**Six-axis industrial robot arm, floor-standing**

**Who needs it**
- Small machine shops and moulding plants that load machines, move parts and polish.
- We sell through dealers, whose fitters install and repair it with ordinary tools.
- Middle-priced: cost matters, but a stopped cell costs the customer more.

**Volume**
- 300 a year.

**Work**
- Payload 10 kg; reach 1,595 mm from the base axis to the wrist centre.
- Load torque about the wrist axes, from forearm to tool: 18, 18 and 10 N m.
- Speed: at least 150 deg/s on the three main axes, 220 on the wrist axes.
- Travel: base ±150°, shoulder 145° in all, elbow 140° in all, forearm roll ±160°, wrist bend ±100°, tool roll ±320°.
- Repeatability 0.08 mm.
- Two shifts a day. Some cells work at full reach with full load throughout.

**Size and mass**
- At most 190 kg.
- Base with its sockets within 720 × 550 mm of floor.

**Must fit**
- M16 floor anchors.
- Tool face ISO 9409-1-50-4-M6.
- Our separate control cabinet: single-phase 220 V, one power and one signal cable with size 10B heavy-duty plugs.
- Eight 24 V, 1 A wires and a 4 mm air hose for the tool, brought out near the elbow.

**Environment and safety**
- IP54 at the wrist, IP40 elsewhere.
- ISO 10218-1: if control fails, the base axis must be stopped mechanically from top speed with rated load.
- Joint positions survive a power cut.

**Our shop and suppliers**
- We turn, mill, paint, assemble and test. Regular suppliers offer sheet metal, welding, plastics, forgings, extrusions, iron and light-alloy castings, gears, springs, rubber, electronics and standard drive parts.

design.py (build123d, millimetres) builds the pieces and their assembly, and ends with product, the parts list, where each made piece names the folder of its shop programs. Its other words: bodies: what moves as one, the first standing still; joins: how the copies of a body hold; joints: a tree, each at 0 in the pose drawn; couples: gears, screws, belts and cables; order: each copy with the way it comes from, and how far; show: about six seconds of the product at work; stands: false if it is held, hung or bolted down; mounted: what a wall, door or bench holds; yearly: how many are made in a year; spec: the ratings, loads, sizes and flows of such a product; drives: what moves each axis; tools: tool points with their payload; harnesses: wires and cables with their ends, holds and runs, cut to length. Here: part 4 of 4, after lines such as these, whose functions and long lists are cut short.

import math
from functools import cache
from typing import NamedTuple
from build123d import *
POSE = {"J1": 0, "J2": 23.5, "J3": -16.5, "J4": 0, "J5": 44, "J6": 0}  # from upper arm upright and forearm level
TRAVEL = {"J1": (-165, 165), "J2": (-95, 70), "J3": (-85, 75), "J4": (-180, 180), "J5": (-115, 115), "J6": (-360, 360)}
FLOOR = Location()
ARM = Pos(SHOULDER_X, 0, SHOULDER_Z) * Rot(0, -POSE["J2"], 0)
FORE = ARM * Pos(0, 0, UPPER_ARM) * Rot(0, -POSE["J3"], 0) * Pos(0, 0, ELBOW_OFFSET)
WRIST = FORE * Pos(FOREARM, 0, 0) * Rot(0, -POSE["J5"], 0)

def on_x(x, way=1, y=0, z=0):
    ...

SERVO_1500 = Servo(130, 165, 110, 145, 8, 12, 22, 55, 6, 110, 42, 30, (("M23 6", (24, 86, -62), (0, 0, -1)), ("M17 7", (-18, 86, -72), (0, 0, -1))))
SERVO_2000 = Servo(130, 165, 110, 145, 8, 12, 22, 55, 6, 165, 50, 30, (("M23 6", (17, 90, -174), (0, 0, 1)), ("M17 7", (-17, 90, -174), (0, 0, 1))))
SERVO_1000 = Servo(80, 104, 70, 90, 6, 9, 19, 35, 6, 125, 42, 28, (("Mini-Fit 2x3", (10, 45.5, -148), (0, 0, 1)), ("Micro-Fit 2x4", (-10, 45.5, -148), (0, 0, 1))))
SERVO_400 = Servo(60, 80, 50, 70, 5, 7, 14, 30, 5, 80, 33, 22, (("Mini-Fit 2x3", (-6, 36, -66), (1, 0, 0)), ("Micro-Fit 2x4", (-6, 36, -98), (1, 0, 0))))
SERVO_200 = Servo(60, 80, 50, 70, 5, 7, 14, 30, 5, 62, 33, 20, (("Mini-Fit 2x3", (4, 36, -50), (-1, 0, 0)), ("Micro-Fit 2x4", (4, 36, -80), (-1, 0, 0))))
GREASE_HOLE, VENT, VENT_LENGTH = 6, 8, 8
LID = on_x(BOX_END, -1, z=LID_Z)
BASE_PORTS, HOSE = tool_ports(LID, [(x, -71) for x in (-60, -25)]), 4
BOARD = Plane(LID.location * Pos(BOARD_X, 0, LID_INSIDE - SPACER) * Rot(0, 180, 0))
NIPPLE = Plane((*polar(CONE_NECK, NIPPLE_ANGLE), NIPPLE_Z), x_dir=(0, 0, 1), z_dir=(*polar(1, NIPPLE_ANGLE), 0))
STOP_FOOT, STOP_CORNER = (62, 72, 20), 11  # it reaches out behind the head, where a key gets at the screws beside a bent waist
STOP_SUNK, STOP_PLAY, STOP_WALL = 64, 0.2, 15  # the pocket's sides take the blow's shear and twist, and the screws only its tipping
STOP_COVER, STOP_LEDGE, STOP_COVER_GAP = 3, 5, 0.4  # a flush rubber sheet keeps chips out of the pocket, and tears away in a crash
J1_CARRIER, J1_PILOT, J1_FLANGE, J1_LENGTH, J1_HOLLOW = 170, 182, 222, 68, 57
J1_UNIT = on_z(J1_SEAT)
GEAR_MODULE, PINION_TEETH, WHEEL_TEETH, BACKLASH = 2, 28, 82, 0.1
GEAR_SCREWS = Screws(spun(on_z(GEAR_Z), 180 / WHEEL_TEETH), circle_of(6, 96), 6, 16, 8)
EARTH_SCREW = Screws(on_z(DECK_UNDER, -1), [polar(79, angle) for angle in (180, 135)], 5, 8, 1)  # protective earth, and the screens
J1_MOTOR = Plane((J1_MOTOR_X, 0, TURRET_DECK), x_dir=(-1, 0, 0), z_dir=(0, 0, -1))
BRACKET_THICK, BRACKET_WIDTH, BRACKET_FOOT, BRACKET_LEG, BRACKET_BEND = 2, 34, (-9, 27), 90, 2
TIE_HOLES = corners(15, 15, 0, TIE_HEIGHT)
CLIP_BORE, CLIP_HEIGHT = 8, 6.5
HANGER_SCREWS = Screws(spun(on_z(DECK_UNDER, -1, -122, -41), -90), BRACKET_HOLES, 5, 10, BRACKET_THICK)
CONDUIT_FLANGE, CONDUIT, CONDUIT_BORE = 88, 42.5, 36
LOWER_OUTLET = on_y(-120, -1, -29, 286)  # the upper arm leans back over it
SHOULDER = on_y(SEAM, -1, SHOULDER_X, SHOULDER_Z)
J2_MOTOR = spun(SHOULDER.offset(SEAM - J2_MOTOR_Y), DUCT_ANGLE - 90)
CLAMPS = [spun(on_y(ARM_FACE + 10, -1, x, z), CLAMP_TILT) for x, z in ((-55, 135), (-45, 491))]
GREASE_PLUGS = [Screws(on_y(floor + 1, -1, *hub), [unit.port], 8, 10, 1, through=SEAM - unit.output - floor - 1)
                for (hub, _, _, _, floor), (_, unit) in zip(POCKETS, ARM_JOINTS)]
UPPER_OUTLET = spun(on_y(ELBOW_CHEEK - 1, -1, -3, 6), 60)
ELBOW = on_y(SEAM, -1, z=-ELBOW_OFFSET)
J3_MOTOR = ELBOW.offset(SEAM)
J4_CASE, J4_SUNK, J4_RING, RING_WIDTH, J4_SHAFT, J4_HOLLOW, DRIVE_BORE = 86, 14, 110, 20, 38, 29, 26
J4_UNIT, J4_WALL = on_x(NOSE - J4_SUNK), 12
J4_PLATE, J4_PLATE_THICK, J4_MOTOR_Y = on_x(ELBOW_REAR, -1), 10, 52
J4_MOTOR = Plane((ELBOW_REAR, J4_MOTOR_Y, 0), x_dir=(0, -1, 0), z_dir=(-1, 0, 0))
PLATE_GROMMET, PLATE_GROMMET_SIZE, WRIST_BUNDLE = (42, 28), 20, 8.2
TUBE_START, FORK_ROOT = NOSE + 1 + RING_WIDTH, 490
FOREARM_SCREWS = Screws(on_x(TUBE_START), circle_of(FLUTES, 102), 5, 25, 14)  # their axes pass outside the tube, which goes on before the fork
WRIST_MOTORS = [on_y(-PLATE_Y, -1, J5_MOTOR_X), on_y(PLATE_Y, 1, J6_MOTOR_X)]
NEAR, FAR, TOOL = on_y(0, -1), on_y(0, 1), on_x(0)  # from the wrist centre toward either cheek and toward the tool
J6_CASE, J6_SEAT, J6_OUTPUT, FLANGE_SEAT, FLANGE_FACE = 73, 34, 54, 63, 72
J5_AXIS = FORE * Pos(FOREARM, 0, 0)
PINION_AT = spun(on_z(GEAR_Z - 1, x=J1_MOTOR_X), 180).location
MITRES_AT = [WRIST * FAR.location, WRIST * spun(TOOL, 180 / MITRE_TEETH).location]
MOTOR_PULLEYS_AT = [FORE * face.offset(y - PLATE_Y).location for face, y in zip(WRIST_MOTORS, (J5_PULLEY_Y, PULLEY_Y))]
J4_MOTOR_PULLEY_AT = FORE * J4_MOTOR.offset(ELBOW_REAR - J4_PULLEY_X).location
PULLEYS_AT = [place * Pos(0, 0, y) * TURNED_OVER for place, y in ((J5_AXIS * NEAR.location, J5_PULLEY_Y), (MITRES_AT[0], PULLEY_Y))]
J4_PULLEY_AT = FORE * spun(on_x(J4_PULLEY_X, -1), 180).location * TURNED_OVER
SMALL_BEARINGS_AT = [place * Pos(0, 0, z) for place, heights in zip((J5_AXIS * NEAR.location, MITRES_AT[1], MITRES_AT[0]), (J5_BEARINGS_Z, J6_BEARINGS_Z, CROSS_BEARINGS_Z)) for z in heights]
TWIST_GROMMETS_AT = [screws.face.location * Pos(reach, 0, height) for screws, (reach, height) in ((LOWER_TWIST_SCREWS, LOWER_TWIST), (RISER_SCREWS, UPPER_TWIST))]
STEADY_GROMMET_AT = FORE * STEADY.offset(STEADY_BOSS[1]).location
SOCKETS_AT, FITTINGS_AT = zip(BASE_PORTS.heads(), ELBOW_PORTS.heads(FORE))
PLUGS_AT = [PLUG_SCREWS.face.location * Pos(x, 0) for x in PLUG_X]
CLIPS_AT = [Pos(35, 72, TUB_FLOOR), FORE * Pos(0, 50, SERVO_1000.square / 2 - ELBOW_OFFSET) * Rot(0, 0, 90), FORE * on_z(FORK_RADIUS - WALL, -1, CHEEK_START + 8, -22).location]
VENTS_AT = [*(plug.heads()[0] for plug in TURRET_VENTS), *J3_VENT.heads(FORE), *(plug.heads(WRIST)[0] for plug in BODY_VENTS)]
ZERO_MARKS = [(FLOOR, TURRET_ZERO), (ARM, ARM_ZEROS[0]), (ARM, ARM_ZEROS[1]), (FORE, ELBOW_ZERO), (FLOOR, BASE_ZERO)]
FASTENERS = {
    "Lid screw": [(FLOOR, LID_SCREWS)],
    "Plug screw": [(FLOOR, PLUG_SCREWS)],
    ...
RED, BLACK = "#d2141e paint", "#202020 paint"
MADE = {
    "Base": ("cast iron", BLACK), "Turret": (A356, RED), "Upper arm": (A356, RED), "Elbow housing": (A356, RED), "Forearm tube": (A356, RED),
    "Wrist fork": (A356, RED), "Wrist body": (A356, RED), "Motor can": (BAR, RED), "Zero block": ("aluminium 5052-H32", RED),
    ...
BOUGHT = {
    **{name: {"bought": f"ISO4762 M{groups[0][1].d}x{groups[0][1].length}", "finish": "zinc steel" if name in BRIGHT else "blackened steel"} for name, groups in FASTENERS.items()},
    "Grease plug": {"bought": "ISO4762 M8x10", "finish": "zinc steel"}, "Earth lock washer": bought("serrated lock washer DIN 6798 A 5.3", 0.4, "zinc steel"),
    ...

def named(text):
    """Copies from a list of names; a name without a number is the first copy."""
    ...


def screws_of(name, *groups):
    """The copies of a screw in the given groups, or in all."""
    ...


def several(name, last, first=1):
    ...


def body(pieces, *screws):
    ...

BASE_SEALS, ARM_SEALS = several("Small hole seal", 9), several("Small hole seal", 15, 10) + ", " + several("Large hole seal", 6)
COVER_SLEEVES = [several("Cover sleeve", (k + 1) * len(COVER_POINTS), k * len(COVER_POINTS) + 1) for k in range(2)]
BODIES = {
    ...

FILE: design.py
    "J5 motor": body("Wrist rotor, Wrist motor pulley, Set screw-3"),
    "J6 input": body("J6 wave generator, J6 shaft, Mitre gear-2, Set screw-8, Small bearing inner-3, Small bearing inner-4"),
    "J6 cross": body("Cross shaft, Mitre gear, Set screw-7, Wrist pulley, Set screw-6, Small bearing inner-5, Small bearing inner-6"),
    "J6 motor": body("Wrist rotor-2, Wrist motor pulley-2, Set screw-4"),
}


def point(frame, *at):
    return [round(v, 4) for v in (frame * Pos(*at)).position]


def way(frame, *along):
    return [round(v, 7) for v in (frame * Pos(*along)).position - frame.position]


def hinge(name, on, moves, place):
    limits = {"range": [end - POSE[name] for end in TRAVEL[name]]} if name in TRAVEL else {}
    return {"name": name, "type": "hinge", "on": on, "moves": moves, "at": point(place, 0, 0, 0), "axis": way(place, 0, 0, 1), **limits}


JOINTS = [
    hinge("J1", "base", "turret", J1_UNIT.offset(J1_LENGTH / 2).location), hinge("J2", "turret", "upper arm", SHOULDER.location),
    hinge("J3", "upper arm", "elbow", FORE * ELBOW.location), hinge("J4", "elbow", "forearm", FORE * on_x(TUBE_START - RING_WIDTH / 2).location),
    hinge("J5", "forearm", "wrist", J5_AXIS * NEAR.location), hinge("J6", "wrist", "flange", WRIST * TOOL.offset(FLANGE_SEAT).location),
    *(hinge(name, on, name, place) for name, on, place in (
        ("J1 input", "turret", GEAR_SCREWS.face.location), ("J1 motor", "turret", PINION_AT), ("J2 motor", "turret", J2_MOTOR.location),
        ("J3 motor", "elbow", FORE * J3_MOTOR.location), ("J4 input", "elbow", FORE * J4_UNIT.location), ("J4 motor", "elbow", FORE * (-J4_MOTOR).location),
        ("J5 input", "forearm", SMALL_BEARINGS_AT[0]), ("J5 motor", "forearm", MOTOR_PULLEYS_AT[0]), ("J6 input", "wrist", SMALL_BEARINGS_AT[2]),
        ("J6 cross", "wrist", SMALL_BEARINGS_AT[4]), ("J6 motor", "forearm", MOTOR_PULLEYS_AT[1])))]

COUPLES = [
    {"follows": "J1 input", "drive": "J1", "ratio": -32.54, "between": named("J1 input spool, J1 carrier"), "unit": True},
    {"follows": "J1 motor", "drive": "J1 input", "ratio": -WHEEL_TEETH / PINION_TEETH, "between": named("Pinion, Centre gear")},
    {"follows": "J2 motor", "drive": "J2", "ratio": 105, "between": named("J2 input gear, J2 carrier"), "unit": True},
    {"follows": "J3 motor", "drive": "J3", "ratio": -81, "between": named("J3 input gear, J3 carrier"), "unit": True},
    {"follows": "J4 input", "drive": "J4", "ratio": -50, "between": named("J4 wave generator, J4 output"), "unit": True},
    {"follows": "J4 motor", "drive": "J4 input", "between": named("J4 motor pulley, J4 pulley"), "belt": "J4 belt-1"},
    {"follows": "J5 input", "drive": "J5", "ratio": -80, "between": named("J5 wave generator, J5 output"), "unit": True},
    {"follows": "J5 motor", "drive": "J5 input", "between": named("Wrist motor pulley, J5 pulley"), "belt": "J5 belt-1"},
    {"follows": "J6 input", "drive": "J6", "ratio": -50, "between": named("J6 wave generator, J6 output"), "unit": True},
    {"follows": "J6 cross", "drive": "J6 input", "ratio": -1, "between": named("Mitre gear, Mitre gear-2")},
    # With the tool held still on the wrist, this belt and motor also turn one degree for each degree of J5; the couple has only J6's share
    {"follows": "J6 motor", "drive": "J6 cross", "between": named("Wrist motor pulley-2, Wrist pulley"), "belt": "J6 belt-1"},
]

# Rated and peak torques are the lesser of what motor and gearing give and what the reducer bears.
# A reducer's rating is its mean over a cycle: stretched level with 10 kg, J2 and J3 work above it, within what their motors give without end (560 and 220 N m).
# At top speed the J5 motor turns at 3,600 rpm, and the others at about 3,000.
DRIVES = [
    {"joint": "J1", "by": named("J1 stator, J1 rotor"), "rated": 380, "peak": 1140, "speed": 190, "brake": True},
    {"joint": "J2", "by": named("J2 stator, J2 rotor"), "rated": 412, "peak": 1029, "speed": 171, "brake": True},
    {"joint": "J3", "by": named("J3 stator, J3 rotor"), "rated": 167, "peak": 412, "speed": 222, "brake": True},
    {"joint": "J4", "by": named("J4 stator, J4 rotor"), "rated": 51, "peak": 110, "speed": 248, "brake": True},
    {"joint": "J5", "by": named("Wrist stator, Wrist rotor"), "rated": 22, "peak": 43, "speed": 270, "brake": True},
    {"joint": "J6", "by": named("Wrist stator-2, Wrist rotor-2"), "rated": 17, "peak": 39, "speed": 336, "brake": True, "with": "J5"},
]


# ================================================================ order of assembly
def put(pieces, place, travel):
    """Pieces that come along the z of a place; a negative travel comes from the other side."""
    return {"put": named(pieces), "from": way(place, 0, 0, math.copysign(1, travel)), "travel": abs(travel)}


def drive_in(name, group=0, depth=5):
    frame, screws = FASTENERS[name][group]
    return put(", ".join(screws_of(name, group)), frame * screws.face.location, screws.length + depth)


def group(name, first, *steps):
    return {"group": name, "steps": [{"put": named(first)}, *steps]}


def motor(prefix, n=1):
    return ", ".join(f"{prefix} {part}-{n}" for part in ("stator", "rotor", "brake", "encoder"))


def bearing(kind, n=1):
    return f"{kind} bearing inner-{n}, {kind} bearing outer-{n}"


def keyed_on(piece, screw, place, travel):
    return put(piece, place, travel), put(screw, place * FAR.location, 16)


def stretched_on(seal):
    """An O-ring is stretched open, and dropped into its groove."""
    return {"put": named(seal), "in_place": "opened"}


def mitre_on(n):
    return put(f"Mitre gear-{n}", MITRES_AT[n - 1], -20), put(f"Set screw-{6 + n}", MITRES_AT[n - 1] * TOOL.location, 12)


SIDE, ALONG, AHEAD = NEAR.location, FORE * TOOL.location, WRIST * TOOL.location
ORDER = [
    group("J1 reducer", "J1 case, J1 carrier, J1 input spool", put("Centre gear", FLOOR, 40), drive_in("Gear screw"), put(bearing("Gear"), FLOOR, 20), put("J1 face seal", FLOOR, -10),
          stretched_on("J1 case seal")),
    *(group(f"{joint} reducer", f"{joint} case, {joint} carrier", stretched_on(f"{joint} case seal")) for joint in ("J2", "J3")),
    group("upper arm", "Upper arm", put(ARM_SEALS, SIDE, -65)),
    group("turret", "Turret", put("Lip seal", FLOOR, -100), put("@J1 reducer", FLOOR, -100), drive_in("J1 reducer screw", 1)),
    group("J1 motor", motor("J1"), *keyed_on("Pinion", "Pinion set screw", PINION_AT, -60)),
    group("J2 motor", motor("J2"), put("J2 input gear", SIDE, 60), drive_in("Input gear screw")),
    group("J3 motor", motor("J3"), put("J3 input gear", SIDE, 50), drive_in("Input gear screw", 1), put("Cable clip-2", FORE, 15)),
    group("J4 reducer", "J4 case, J4 output, J4 wave generator", put("Drive tube", ALONG, -30), put("Drive set screw", SIDE, -20),
          put("Cable liner", ALONG, 330), put("Dowel", ALONG, 15)),
    group("J4 drive", "J4 motor plate", put(bearing("Drive"), ALONG, -20), put(motor("J4"), ALONG, 40), drive_in("Small motor screw"),
          put("Pillar, Pillar-2, Pillar-3", ALONG, -15)),
    group("elbow", "Elbow housing", put("@J3 reducer", SIDE, 70), drive_in("J3 case screw"), put("J3 face seal", SIDE, 10),
          put("Vent plug-3", VENTS_AT[2], 15), put("J3 motor seal", SIDE, -130), put("@J3 motor", SIDE, -240), drive_in("J3 motor screw"), put("@J4 reducer", ALONG, 310), drive_in("J4 case screw", depth=240),
          put("Tool socket-2, Air fitting-2", SIDE, -25),
          put("@J4 drive", ALONG, -160), drive_in("J4 plate screw"), *keyed_on("J4 pulley", "Set screw-2", J4_PULLEY_AT, -60),
          *keyed_on("J4 motor pulley", "Set screw", J4_MOTOR_PULLEY_AT, 60),
          put("J4 belt", ALONG, -60),
          put("Liner steady", ALONG, -15), put(several("Cover pillar", 3), ALONG, -15),
          put("Conduit flange-2", SIDE, 40), drive_in("Outlet screw", 1)),
    group("J5 input", "J5 input cap", put(bearing("Small", 2), SIDE, -30), put("Bearing spacer", SIDE, -25), put(bearing("Small"), SIDE, -20), put("Circlip", SIDE, -15),
          put("J5 shaft seal", SIDE, -15), put("J5 shaft", SIDE, -40), put("J5 wave generator", SIDE, -20)),
    group("J5 reducer", "J5 case, J5 output", put("J5 face seal", SIDE, -10), put("Input seal", SIDE, 10)),
    group("J6 reducer", "J6 case, J6 output", put("Input seal-2", AHEAD, -10), put("Dowel-3", AHEAD, 15)),
    group("wrist body", "Wrist body", put("Vent plug-4", VENTS_AT[3], 15), put("Vent plug-5", VENTS_AT[4], 15), put("Trunnion seal", SIDE, -10), put("Nose seal", AHEAD, 10)),
    group("fork", "Wrist fork", put("Fork seal", ALONG, -10), {"put": ["Cable clip-3"], "path": [way(FORE, 0, 0, -30), [0, -80, 0]]}),
    group("cross shaft", "Cross shaft", *mitre_on(1)),
    group("trunnion", "Trunnion", put(bearing("Small", 5), SIDE, 15), put("@cross shaft", SIDE, 90), put("Cross shaft seal", SIDE, -45), put(bearing("Thin"), SIDE, -50)),
    group("J6 input", "J6 bearing housing", put(bearing("Small", 4), AHEAD, -20), put(bearing("Small", 3), AHEAD, -20), put("Circlip-2", AHEAD, -10),
          put("J6 shaft", AHEAD, -45), *mitre_on(2), put("J6 wave generator", AHEAD, 30)),
    *(group(f"J{4 + n} drive", f"Wrist motor plate-{n}", put(motor("Wrist", n), place, -40), drive_in("Small motor screw", n),
            *keyed_on(f"Wrist motor pulley-{n}", f"Set screw-{2 + n}", place, 20))
      for n, place in enumerate(MOTOR_PULLEYS_AT, 1)),
    group("lid", "Box lid", put("Plug housing, Plug insert", LID.location, 20), put("Power housing, Power insert", LID.location, 20), drive_in("Plug screw"),
          put("Board spacer, Board spacer-2, Board spacer-3, Board spacer-4", BOARD.location, 20), put("Battery board", BOARD.location, 20), drive_in("Board screw")),
    {"put": ["Base-1"]},
    put("Grease nipple", NIPPLE.location, 15), put("Stop block", FLOOR, STOP_SUNK + 15), drive_in("Stop screw", depth=STOP_SUNK),
    {"put": ["Stop cover-1"], "path": [[0, 0, STOP_COVER + 1], [-STOP_FOOT[0], 0, 0]]}, put("Buffer", SIDE, 15), put("Buffer-2", SIDE, -15),
    put("Tool socket, Air fitting", LID.location, 25),
    put(BASE_SEALS, FLOOR, 35), put("@turret", FLOOR, 80), drive_in("J1 reducer screw"), put("Tube seal", FLOOR, -140), put("Cable tube", FLOOR, -280), drive_in("Cable tube screw"),
    put("Earth lock washer, Earth lock washer-2", FLOOR, -140), drive_in("Earth screw"), put("Tie bracket", FLOOR, -140), drive_in("Bracket screw"),
    put("Lower twist bracket", FLOOR, -140), drive_in("Twist bracket screw"), put("Upper twist bracket, Cable clip", FLOOR, 130), drive_in("Twist bracket screw", 1),
    put("Lug plug", TOOL.location, 15),
    put("Vent plug", VENTS_AT[0], 15), put("Vent plug-2", VENTS_AT[1], 15), put("Large motor seal", FLOOR, 110), put("@J1 motor", FLOOR, 170), drive_in("Large motor screw"),
    put("Conduit flange", SIDE, 40), drive_in("Outlet screw"),
    put("@J2 reducer", SIDE, 60), drive_in("J2 case screw"), put("J2 face seal", SIDE, 10), put("Large motor seal-2", SIDE, -280), put("@J2 motor", SIDE, -400), drive_in("Large motor screw", 1),
    put("@upper arm", SIDE, 70), put("Shoulder washer plate, Shoulder washer plate-2", SIDE, 50), drive_in("Shoulder hub screw"),
    put("@elbow", SIDE, -70), put("Elbow washer plate, Elbow washer plate-2", SIDE, 60), drive_in("Elbow hub screw"),
    put("Copper washer, Copper washer-2", SIDE, 90), put("Grease plug, Grease plug-2", SIDE, 90),
    put("Forearm tube", ALONG, 30),
    *({"put": [screw], "path": [way(ALONG, 0, 0, FOREARM_SCREWS.length + 2), way(ALONG, x, y, 0)]} for screw, (x, y) in zip(screws_of("Forearm screw"), FOREARM_SCREWS.points)),
    put("Dowel-2", ALONG, 15), put("@fork", ALONG, 20), drive_in("Fork screw", depth=220),
    # The harnesses are laid here, with their ways still open; grommets and saddles then close round them.
    put("Twist grommet", FLOOR, -15), put("Twist grommet-2", FLOOR, 15),
    {"put": ["Conduit saddle-1"], "path": [way(ARM, 8, 0, -66), [0, -80, 0]]}, drive_in("Saddle screw"),
    {"put": ["Conduit guide-1"], "path": [way(ARM, -15, 0, 9), way(ARM, 28, 0, 45.5), [0, -80, 0]]}, drive_in("Saddle screw", 1),
    put("Fork grommet", ALONG, 250), put("Steady grommet", ALONG, -15), put("Plate grommet", ALONG, -20), put("Hatch plug", ALONG, 20),
    put("@wrist body", AHEAD, 120), put("@J5 reducer", SIDE, 60), drive_in("J5 output screw"),
    put("@J5 input", SIDE, 40), drive_in("J5 case screw"), put("@trunnion", SIDE, -90), drive_in("Trunnion screw"),
    put("Support cap", SIDE, -50), drive_in("Support screw"), put(bearing("Small", 6), SIDE, -30),
    put("@J6 input", AHEAD, 60), put("@J6 reducer", AHEAD, 30), drive_in("J6 case screw"), put("Tool flange", AHEAD, 20), drive_in("Flange screw"), put("Pulley spacer", SIDE, 15),
    *(step for n, (place, driven) in enumerate(zip(MOTOR_PULLEYS_AT, ("J5 pulley", "Wrist pulley")), 1) for step in (
        put(f"@J{4 + n} drive", place, 150), drive_in("Plate screw", n - 1), *keyed_on(driven, f"Set screw-{4 + n}", PULLEYS_AT[n - 1], -25), put(f"J{4 + n} belt", place, 25))),
    *(step for n, (frame, mark) in enumerate(ZERO_MARKS, 1) for step in (
        put(f"Zero block-{n}" if n < 5 else "Base zero block", frame * mark.face.location, 15), put(f"Zero plate-{n}", frame * mark.face.location, 15))),
    *(drive_in(name, k) for name in ("Zero screw", "Hub zero screw") for k in range(len(FASTENERS[name]))),
    put("@lid", LID.location, 45), drive_in("Lid screw"),
    put("Motor can", SIDE, -100), drive_in("Can screw"), put("Can lid", SIDE, -20), drive_in("Can lid screw"),
    put("Motor hood", FLOOR, 260), drive_in("Hood screw", 0, 180), drive_in("Hood screw", 1, 100), put("Shoulder cap", SIDE, -130), drive_in("Hood screw", 2, 70),
    put("Elbow cover", ALONG, -180), drive_in("Elbow cover screw"),
    *(step for n, travel in ((1, 25), (2, -25)) for step in (
        put(f"Cover gasket-{n}", SIDE, travel), put(f"Wrist cover-{n}", SIDE, travel), put(COVER_SLEEVES[n - 1], SIDE, travel), drive_in("Wrist cover screw", n - 1))),
]


# ================================================================ harness
def encoder_pins(axis):
    """Net and colour of each pin of an encoder's plug; the last takes the screen's sleeved drain wire."""
    return [("+5V", "red"), ("GND", "black"), (f"DATA{axis}A", "blue"), (f"DATA{axis}B", "violet"), ("VBAT", "orange"), ("GND", "grey"), ("SCREEN", "green")]


def motor_wires(leads, sources, plug, before):
    """From the given pins to those of a plug, which has so many pins before these."""
    return [[net, source, f"{plug}.{before + pin}", wire, load] for pin, ((net, wire, load), source) in enumerate(zip(leads, sources), 1)]


def screened_cable(pins, *ends):
    """Three thin-walled twisted pairs in a spiral screen. Each end is a plug and the number of its pins that come before these."""
    return {"kind": "7x0.14 screened robot cable", "d": 4, "from": ends[0][0], "to": ends[1][0],
            "cores": [[net, *(str(before + pin) for _, before in ends), colour, 0.2] for pin, (net, colour) in enumerate(pins, 1)]}


def cabinet_pins(axis):
    """A motor's phases and earth in the power connector, and its brake in the signal connector."""
    return [*(f"power.{3 * axis - k}" for k in (2, 1, 0)), f"power.{18 + axis}", *(f"signal.{len(FEED_PINS) + 2 * axis - k}" for k in (1, 0))]


POLES = len(encoder_pins(1))
FEEDS = [encoder_pins(axis)[:4] + encoder_pins(axis + 1)[2:4] + encoder_pins(axis)[-1:] for axis in (1, 3, 5)]
FEED_PINS = [pin for feed in FEEDS for pin in feed]
FRAME_EARTH = 27  # the power insert's leading earth contact, which also bonds its housing and the lid
# Rails, all from the control cabinet through the two connectors on the box lid:
#   motor phases, 220 V, one fused servo amplifier an axis: J1 7.5 A, J2 10 A, J3 5.3 A, J4 2.8 A, J5 and J6 1.6 A;
#   for the third of a second of a start, the amplifiers allow 22, 18, 10, 4.8, 2 and 3 A; J1 and J2 have the 40 A contacts (pins 1 to 6), the others the 10 A ones;
#   brakes, 24 V, in the signal connector, one relay output an axis: 0.9 A on J1 and J2, 0.5 A on J3, 0.3 A on the others; they close when the stop circuit in the cabinet cuts the drives;
#   encoders, 5 V 0.6 A, through the battery board, whose 3.6 V cells keep their turn counts through diodes and a 36 mA limit; each data pair goes to its amplifier.
# Each motor has one plug for phases, earth and brake, and one for a screened cable of three twisted pairs.
# Every screen passes each plug on a pin of its own; the board joins them, and a wire takes them to the second earth screw.
# For the tool, eight 24 V 1 A wires and a 4 mm air hose run from the box to the elbow.
MOTORS = [(J1_MOTOR.location, SERVO_1500, "AWG14", 7.5, 0.9), (J2_MOTOR.location, SERVO_2000, "AWG14", 10, 0.9), (FORE * J3_MOTOR.location, SERVO_1000, "AWG18", 5.3, 0.5),
          (FORE * J4_MOTOR.location, SERVO_400, "AWG22", 2.8, 0.3), *((FORE * face.location, SERVO_200, "AWG22", 1.6, 0.3) for face in WRIST_MOTORS)]
ENDS = {name: {"on": f"{piece} housing-1", "drawn": f"{piece} insert-1", "by": f"heavy-duty {poles}", "at": point(place, 0, 0, -10), "out": [1, 0, 0], "keyed": "unlike inserts"}
        for (name, piece, poles), place in zip((("power", "Power", FRAME_EARTH), ("signal", "Plug", 42)), PLUGS_AT)}
ENDS |= {name: {"board": "Battery board-1", "ref": ref, "keyed": "housing colour"} for name, ref in (("feed", "J1"), ("main", "J2"), ("hand", "J3"))}
for n, (name, side) in enumerate((("earth", 1), ("screens", -1))):
    ENDS[name] = {"on": f"Earth screw-{n + 1}", "by": "ring M5", "at": point(EARTH_SCREW.heads()[n], 0, 0, 0), "out": [0, side, 0]}
for name, piece, by, places in (("tool", "Tool socket", {"by": "solder", "pitch": 1.2}, SOCKETS_AT), ("air", "Air fitting", {"by": "fitting"}, FITTINGS_AT)):
    for n, place in enumerate(places, 1):
        ENDS[f"{name} {n}"] = {"on": f"{piece}-{n}", **by, "at": point(place, 0, 0, -BASE_PORTS.length), "out": way(place, 0, 0, -1), "row": way(place, 1, 0, 0)}
# The wrist harness parts from the arm's under the elbow cover. With the two split grommets out, its plugs (20.2 across corners) pass the liner's 22 bore one behind the other.
JOINS_AT = {"wrist power": ("Micro-Fit 2x6", (-56, -30, 44)), "wrist signal": ("Nano-Fit 2x7", (-56, -40, 25))}
WRIST_ENDS = {}
for name, (plug, at) in JOINS_AT.items():
    half = {"body": "elbow", "by": plug, "at": point(FORE, *at), "row": way(FORE, 0, 1, 0)}
    ENDS[name] = {**half, "out": way(FORE, 1, 0, 0), "mates": f"Wrist harness.{name}"}
    WRIST_ENDS[name] = {**half, "out": way(FORE, -1, 0, 0), "mates": f"Arm harness.{name}"}
WIRES = [["PE", f"power.{FRAME_EARTH}", "earth.1", "2.5 mm2 green-yellow"], ["SCREEN", f"main.{3 * POLES + 1}", "screens.1", "AWG22 flex green"]]
WIRES += [[f"TOOL{pin}", f"tool 1.{pin}", f"tool 2.{pin}", f"AWG26 PTFE flex 600 V {colour}", 1]
          for pin, colour in enumerate(("white", "brown", "green", "yellow", "grey", "pink", "blue", "red"), 1)]
ARM_CABLES = [screened_cable(pins, ("signal", POLES * k), ("feed", POLES * k)) for k, pins in enumerate(FEEDS)] + [{"kind": "PU hose 4x2.5", "d": HOSE, "from": "air 1", "to": "air 2"}]
WRIST_WIRES, WRIST_CABLES = [], []
for axis, (place, size, gauge, amps, brake_amps) in enumerate(MOTORS, 1):
    for name, (plug, at, out) in zip(("m", "e"), size.sockets):
        part = "brake" if at[2] - 8 * out[2] < -size.stator else "stator"
        ends, copy = (ENDS, f"J{axis} {part}-1") if axis < 5 else (WRIST_ENDS, f"Wrist {part}-{axis - 4}")
        ends[f"{name}{axis}"] = {"on": copy, "by": plug, "at": point(place, *at), "out": way(place, *out),
                                 "row": way(place, out[2], 0, out[0]), "keyed": "lead length"}
    leads = [(f"{phase}{axis}", f"{gauge} PTFE flex 600 V {colour}", amps) for phase, colour in zip("UVW", ("red", "white", "black"))]
    leads += [("PE", f"{gauge} PTFE flex 600 V green-yellow", 0), (f"BRAKE{axis}+", "AWG24 PTFE flex brown", brake_amps), (f"BRAKE{axis}-", "AWG24 PTFE flex blue", brake_amps)]
    power, signal = (f"m{axis}", 0), (f"e{axis}", 0)
    if axis > 4:
        joins = [(name, poles * (axis - 5)) for name, poles in zip(JOINS_AT, (len(leads), POLES))]
        WRIST_WIRES += motor_wires(leads, [f"wrist power.{joins[0][1] + pin + 1}" for pin in range(len(leads))], *power)
        WRIST_CABLES.append(screened_cable(encoder_pins(axis), joins[1], signal))
        power, signal = joins
    WIRES += motor_wires(leads, cabinet_pins(axis), *power)
    ARM_CABLES.append(screened_cable(encoder_pins(axis), ("main" if axis < 4 else "hand", (axis - 1) % 3 * POLES), signal))


def hold(frame, at, along, **by):
    return {**by, "at": point(frame, *at), "along": way(frame, *along)}


def led(frame, *points):
    return [point(frame, *at) for at in points]


def sleeved(*via):
    return {"via": list(via), "cover": "braid"}


TIE_AT = (BRACKET_FOOT[1] + 9, *TIE_HOLES[0])
LOWER_LOOP = [[-38, -220, 289], [-55, -292, 329], [10, -307, 395], [75, -245, 435], [85, -187, 480]]
UPPER_LOOP = [[-85, -170, 890], [-85, -210, 955], [-75, -255, 1030], [-80, -245, 1092], [-86, -175, 1112]]
CLIP_HOLDS = [hold(place, (0, 0, CLIP_HEIGHT), (1, 0, 0), by=f"Cable clip-{n}") for n, place in enumerate(CLIPS_AT, 1)]
HARNESSES = [{
    "name": "Arm harness", "after": screws_of("Fork screw")[-1], "ends": ENDS, "wires": WIRES, "cables": ARM_CABLES,

    "holds": {"box": hold(FLOOR, (-200, -5, 64), (1, 0, 0)),
              "hanger": hold(HANGER_SCREWS.face.location, TIE_AT, (0, 1, 0), tie="Tie bracket-1"),
              "foot": hold(TWIST_GROMMETS_AT[0], (0, 0, -1), (0, 0, -1), by="Twist grommet-1", after="Twist grommet-1"),
              "riser": hold(TWIST_GROMMETS_AT[1], (0, 0, -1), (0, 0, 1), by="Twist grommet-2", after="Twist grommet-2"),
              "turret": hold(LOWER_OUTLET.location, (0, 0, 19), (0, 0, 1), by="Conduit flange-1"),
              "lower": hold(ARM * CLAMPS[0].location, (0, 0, -CONDUIT / 2), (0, 1, 0), by="Conduit saddle-1", after="Saddle screw-2"),
              "elbow": hold(FORE * UPPER_OUTLET.location, (0, 0, 19), (0, 0, -1), by="Conduit flange-2"),
              "clip 1": CLIP_HOLDS[0], "clip 2": CLIP_HOLDS[1]},
    # The leads to the lid lie in loops, so that it comes 100 mm off for a change of cells.
    "runs": [sleeved("power", 300, [-315, 74, 122], [-262, 84, 138], [-232, 90, 95], [-270, 62, 58], [-272, 12, 60], "box"),
             sleeved("main", 280, [-305, -72, 108], [-265, -88, 140], [-228, -78, 125], [-250, -66, 88], [-262, -28, 68], "box"),
             ["hand", 280, [-300, -80, 78], [-250, -98, 70], [-240, -70, 42], [-290, -45, 40], [-270, -5, 52], "box"],
             ["signal", 150, [-300, -8, 100], "feed"], sleeved("signal", 260, [-310, 20, 135], [-293, 46, 142], [-287, 52, 102], [-287, 24, 74], [-250, 5, 68], "box"),
             ["screens", 215, [-90, -100, 110], [-150, -70, 85], [-165, -20, 70], "box"],
             ["tool 1", 155, [-290, 55, 38], "box"], ["air 1", 146, [-290, 22, 40], "box"],
             ["earth", 200, [-95, 45, 120], [-160, 30, 85], "box"],
             sleeved("box", 88, "hanger", 148, [-70, -3, 38], [-30, 0, 20], "foot"),
             # J1 twists the wires, loose and side by side, over 375 mm of its axis: 440 degrees a metre, where the 4 mm cables bear 450 to 500.
             ["foot", 378, "riser"],
             sleeved("riser", 205, [-15, 30, 458], [-90, 80, 448], "m1"), ["riser", 185, [-12, 25, 462], [-60, 80, 445], "e1"],
             sleeved("riser", 290, [-3, 28, 460], [-12, 62, 420], [-22, 82, 350], [-20, 80, 290], "clip 1"),
             sleeved("clip 1", 190, [85, 62, 275], [106, 62, 335], "m2"), ["clip 1", 200, [95, 64, 270], [132, 75, 320], "e2"],
             sleeved("riser", 290, [-8, -25, 461], [-18, -50, 425], [-26, -48, 350], [-29, -68, 295], "turret"),
             {"via": ["turret", 500, *LOWER_LOOP, "lower", 772, *led(ARM, (-45, -165, 300), (-45, -165, 491)), *UPPER_LOOP, "elbow"], "cover": "conduit 32"},
             sleeved("elbow", 182, *led(FORE, (0, -45, -14), (0, -5, -40), (0, 20, -72)), "clip 2"), ["clip 2", 91, "m3"], ["clip 2", 95, "e3"],
             sleeved("elbow", 155, *led(FORE, (-25, -35, 22), (-25, 10, 36)), "m4"), ["elbow", 155, *led(FORE, (3, -35, 22), (3, 10, 36)), "e4"],
             sleeved("elbow", 116, *led(FORE, (-6, -48, 20), (-18, -32, 42)), "wrist power"), ["elbow", 95, *led(FORE, (-14, -50, 16)), "wrist signal"],
             sleeved("elbow", 218, *led(FORE, (15, -35, 28), (45, 0, 47), (68, 40, 36)), "tool 2"), ["elbow", 224, *led(FORE, (15, -38, -22), (48, 0, -46), (68, 40, -34)), "air 2"]],
}, {
    "name": "Wrist harness", "after": screws_of("Fork screw")[-1], "ends": WRIST_ENDS, "wires": WRIST_WIRES, "cables": WRIST_CABLES,
    "holds": {"plate": hold(FORE * J4_PLATE.location, (*PLATE_GROMMET, J4_PLATE_THICK / 2), (0, 0, 1), by="Plate grommet-1", after="Plate grommet-1"),
              "steady": hold(STEADY_GROMMET_AT, (0, 0, -2), (0, 0, -1), by="Steady grommet-1", after="Steady grommet-1"),
              "fork": hold(FORE, (FORK_ROOT - 2, 0, 0), (1, 0, 0), by="Fork grommet-1", after="Fork grommet-1"), "clip 3": CLIP_HOLDS[2]},
    "runs": [["wrist power", 45, "plate"], ["wrist signal", 37.6, "plate"],
             ["plate", 116, *led(FORE, (-138, -44, 29), (-164, -22, 15)), "steady"],
             # J4 twists the loose wires over the 610 mm between two grommets on its axis. The motors' leads are long enough to plug in outside the fork.
             ["steady", 613, "fork"],
             {"via": ["fork", 107, *led(FORE, (545, -18, 32)), "clip 3"], "cover": "spiral"},
             ["clip 3", 127, *led(FORE, (610, 22, 39)), "m5"], ["clip 3", 102, *led(FORE, (622, 12, 39)), "e5"],
             ["fork", 167, *led(FORE, (535, 5, 15), (545, 38, 0), (548, 25, -32)), "m6"], ["fork", 142, *led(FORE, (530, -25, 0), (545, -25, -30)), "e6"]],
}]

product = {
    "name": "Six-axis industrial robot arm, 10 kg",
    "yearly": 300,
    "pieces": {**{name: {"folder": name.lower().replace(" ", "_"), "material": material, "finish": finish} for name, (material, finish) in MADE.items()},
               "Base zero block": {"folder": "zero_block", "material": MADE["Zero block"][0], "finish": BLACK}, **BOUGHT},
    "bodies": BODIES,
    "joins": [[*named(pieces), how] for how, pairs in {
        "press": ("Gear bearing inner, J1 input spool", "Lip seal, Turret", "Drive bearing outer, J4 motor plate", "Thin bearing inner, Trunnion",
                  "Small bearing outer-5, Trunnion", "Small bearing outer-6, Support cap", "J5 shaft seal, J5 input cap", "Cross shaft seal, Trunnion",
                  "Dowel, J4 output", "Dowel-2, Forearm tube", "Dowel-3, J6 output", "Hatch plug, Wrist fork", "Plate grommet, J4 motor plate", "Fork grommet, Forearm tube",
                  "Steady grommet, Liner steady", "Twist grommet, Lower twist bracket", "Twist grommet-2, Upper twist bracket"),
        # Retaining compound holds the wave generators endwise on their flats, and the liner; clips and buffers are bonded with epoxy for 120 C, and the stop's cover with contact adhesive.
        "glue": ("J5 wave generator, J5 shaft", "J6 wave generator, J6 shaft", "Cable liner, J4 output", "Buffer, Stop block", "Buffer-2, Stop block", "Stop cover, Base",
                 "Cable clip, Turret", "Cable clip-2, J3 stator", "Cable clip-3, Wrist fork")}.items() for pieces in pairs],
    "joints": JOINTS,
    "couples": COUPLES,
    "drives": DRIVES,
    "tools": [{"on": "Tool flange-1", "at": point(WRIST, FLANGE_FACE, 0, 0), "payload_kg": 10}],
    "harnesses": HARNESSES,
    "order": ORDER,
    "show": [{"move": {"J1": -75, "J2": -40, "J3": 15, "J5": -116, "J6": -90}, "seconds": 1.3},
             {"move": {"J2": -70, "J3": 22, "J5": -93}, "seconds": 0.7},
             {"move": {"J2": -25, "J3": 20, "J5": -136}, "seconds": 0.7},
             {"move": {"J1": 95, "J4": 90, "J5": 8, "J6": 270}, "seconds": 1.6},
             {"move": {"J2": -60, "J3": 45}, "seconds": 0.7},
             {"move": dict.fromkeys(POSE, 0), "seconds": 1.4}],
    "stands": False,
    "mounted": ["Base-1"],
    # The body is IP40; the wrist, with its gaskets, O-rings and shaft seals, is IP54.
    # Grease is pumped through each large reducer with its vent plug out, and so through the wrist body, whose mitre gears run in 30 g of NLGI 00.
    "spec": {"grams": 150000, "volts": 220, "ip": 40, "mates": [["Tool flange-1", "PCD 50"]],
             "loads": [{"on": "Tool flange-1", "newtons": 230, "way": [0, 0, -1], "at": point(WRIST, FLANGE_FACE, 0, 0)}],  # the payload at J3's peak torque
             "flows": [{"of": "grease", "bar": 0.3, "in": inlet, "out": point(outlet, 0, 0, -VENT_LENGTH - 4)} for inlet, outlet in zip(
                 [point(NIPPLE.location, 0, 0, -12), *(point(ARM * plug.places()[0], 0, 0, -13) for plug in GREASE_PLUGS), point(VENTS_AT[3], 0, 0, -VENT_LENGTH - 4)],
                 [*VENTS_AT[:3], VENTS_AT[4]])]},
}
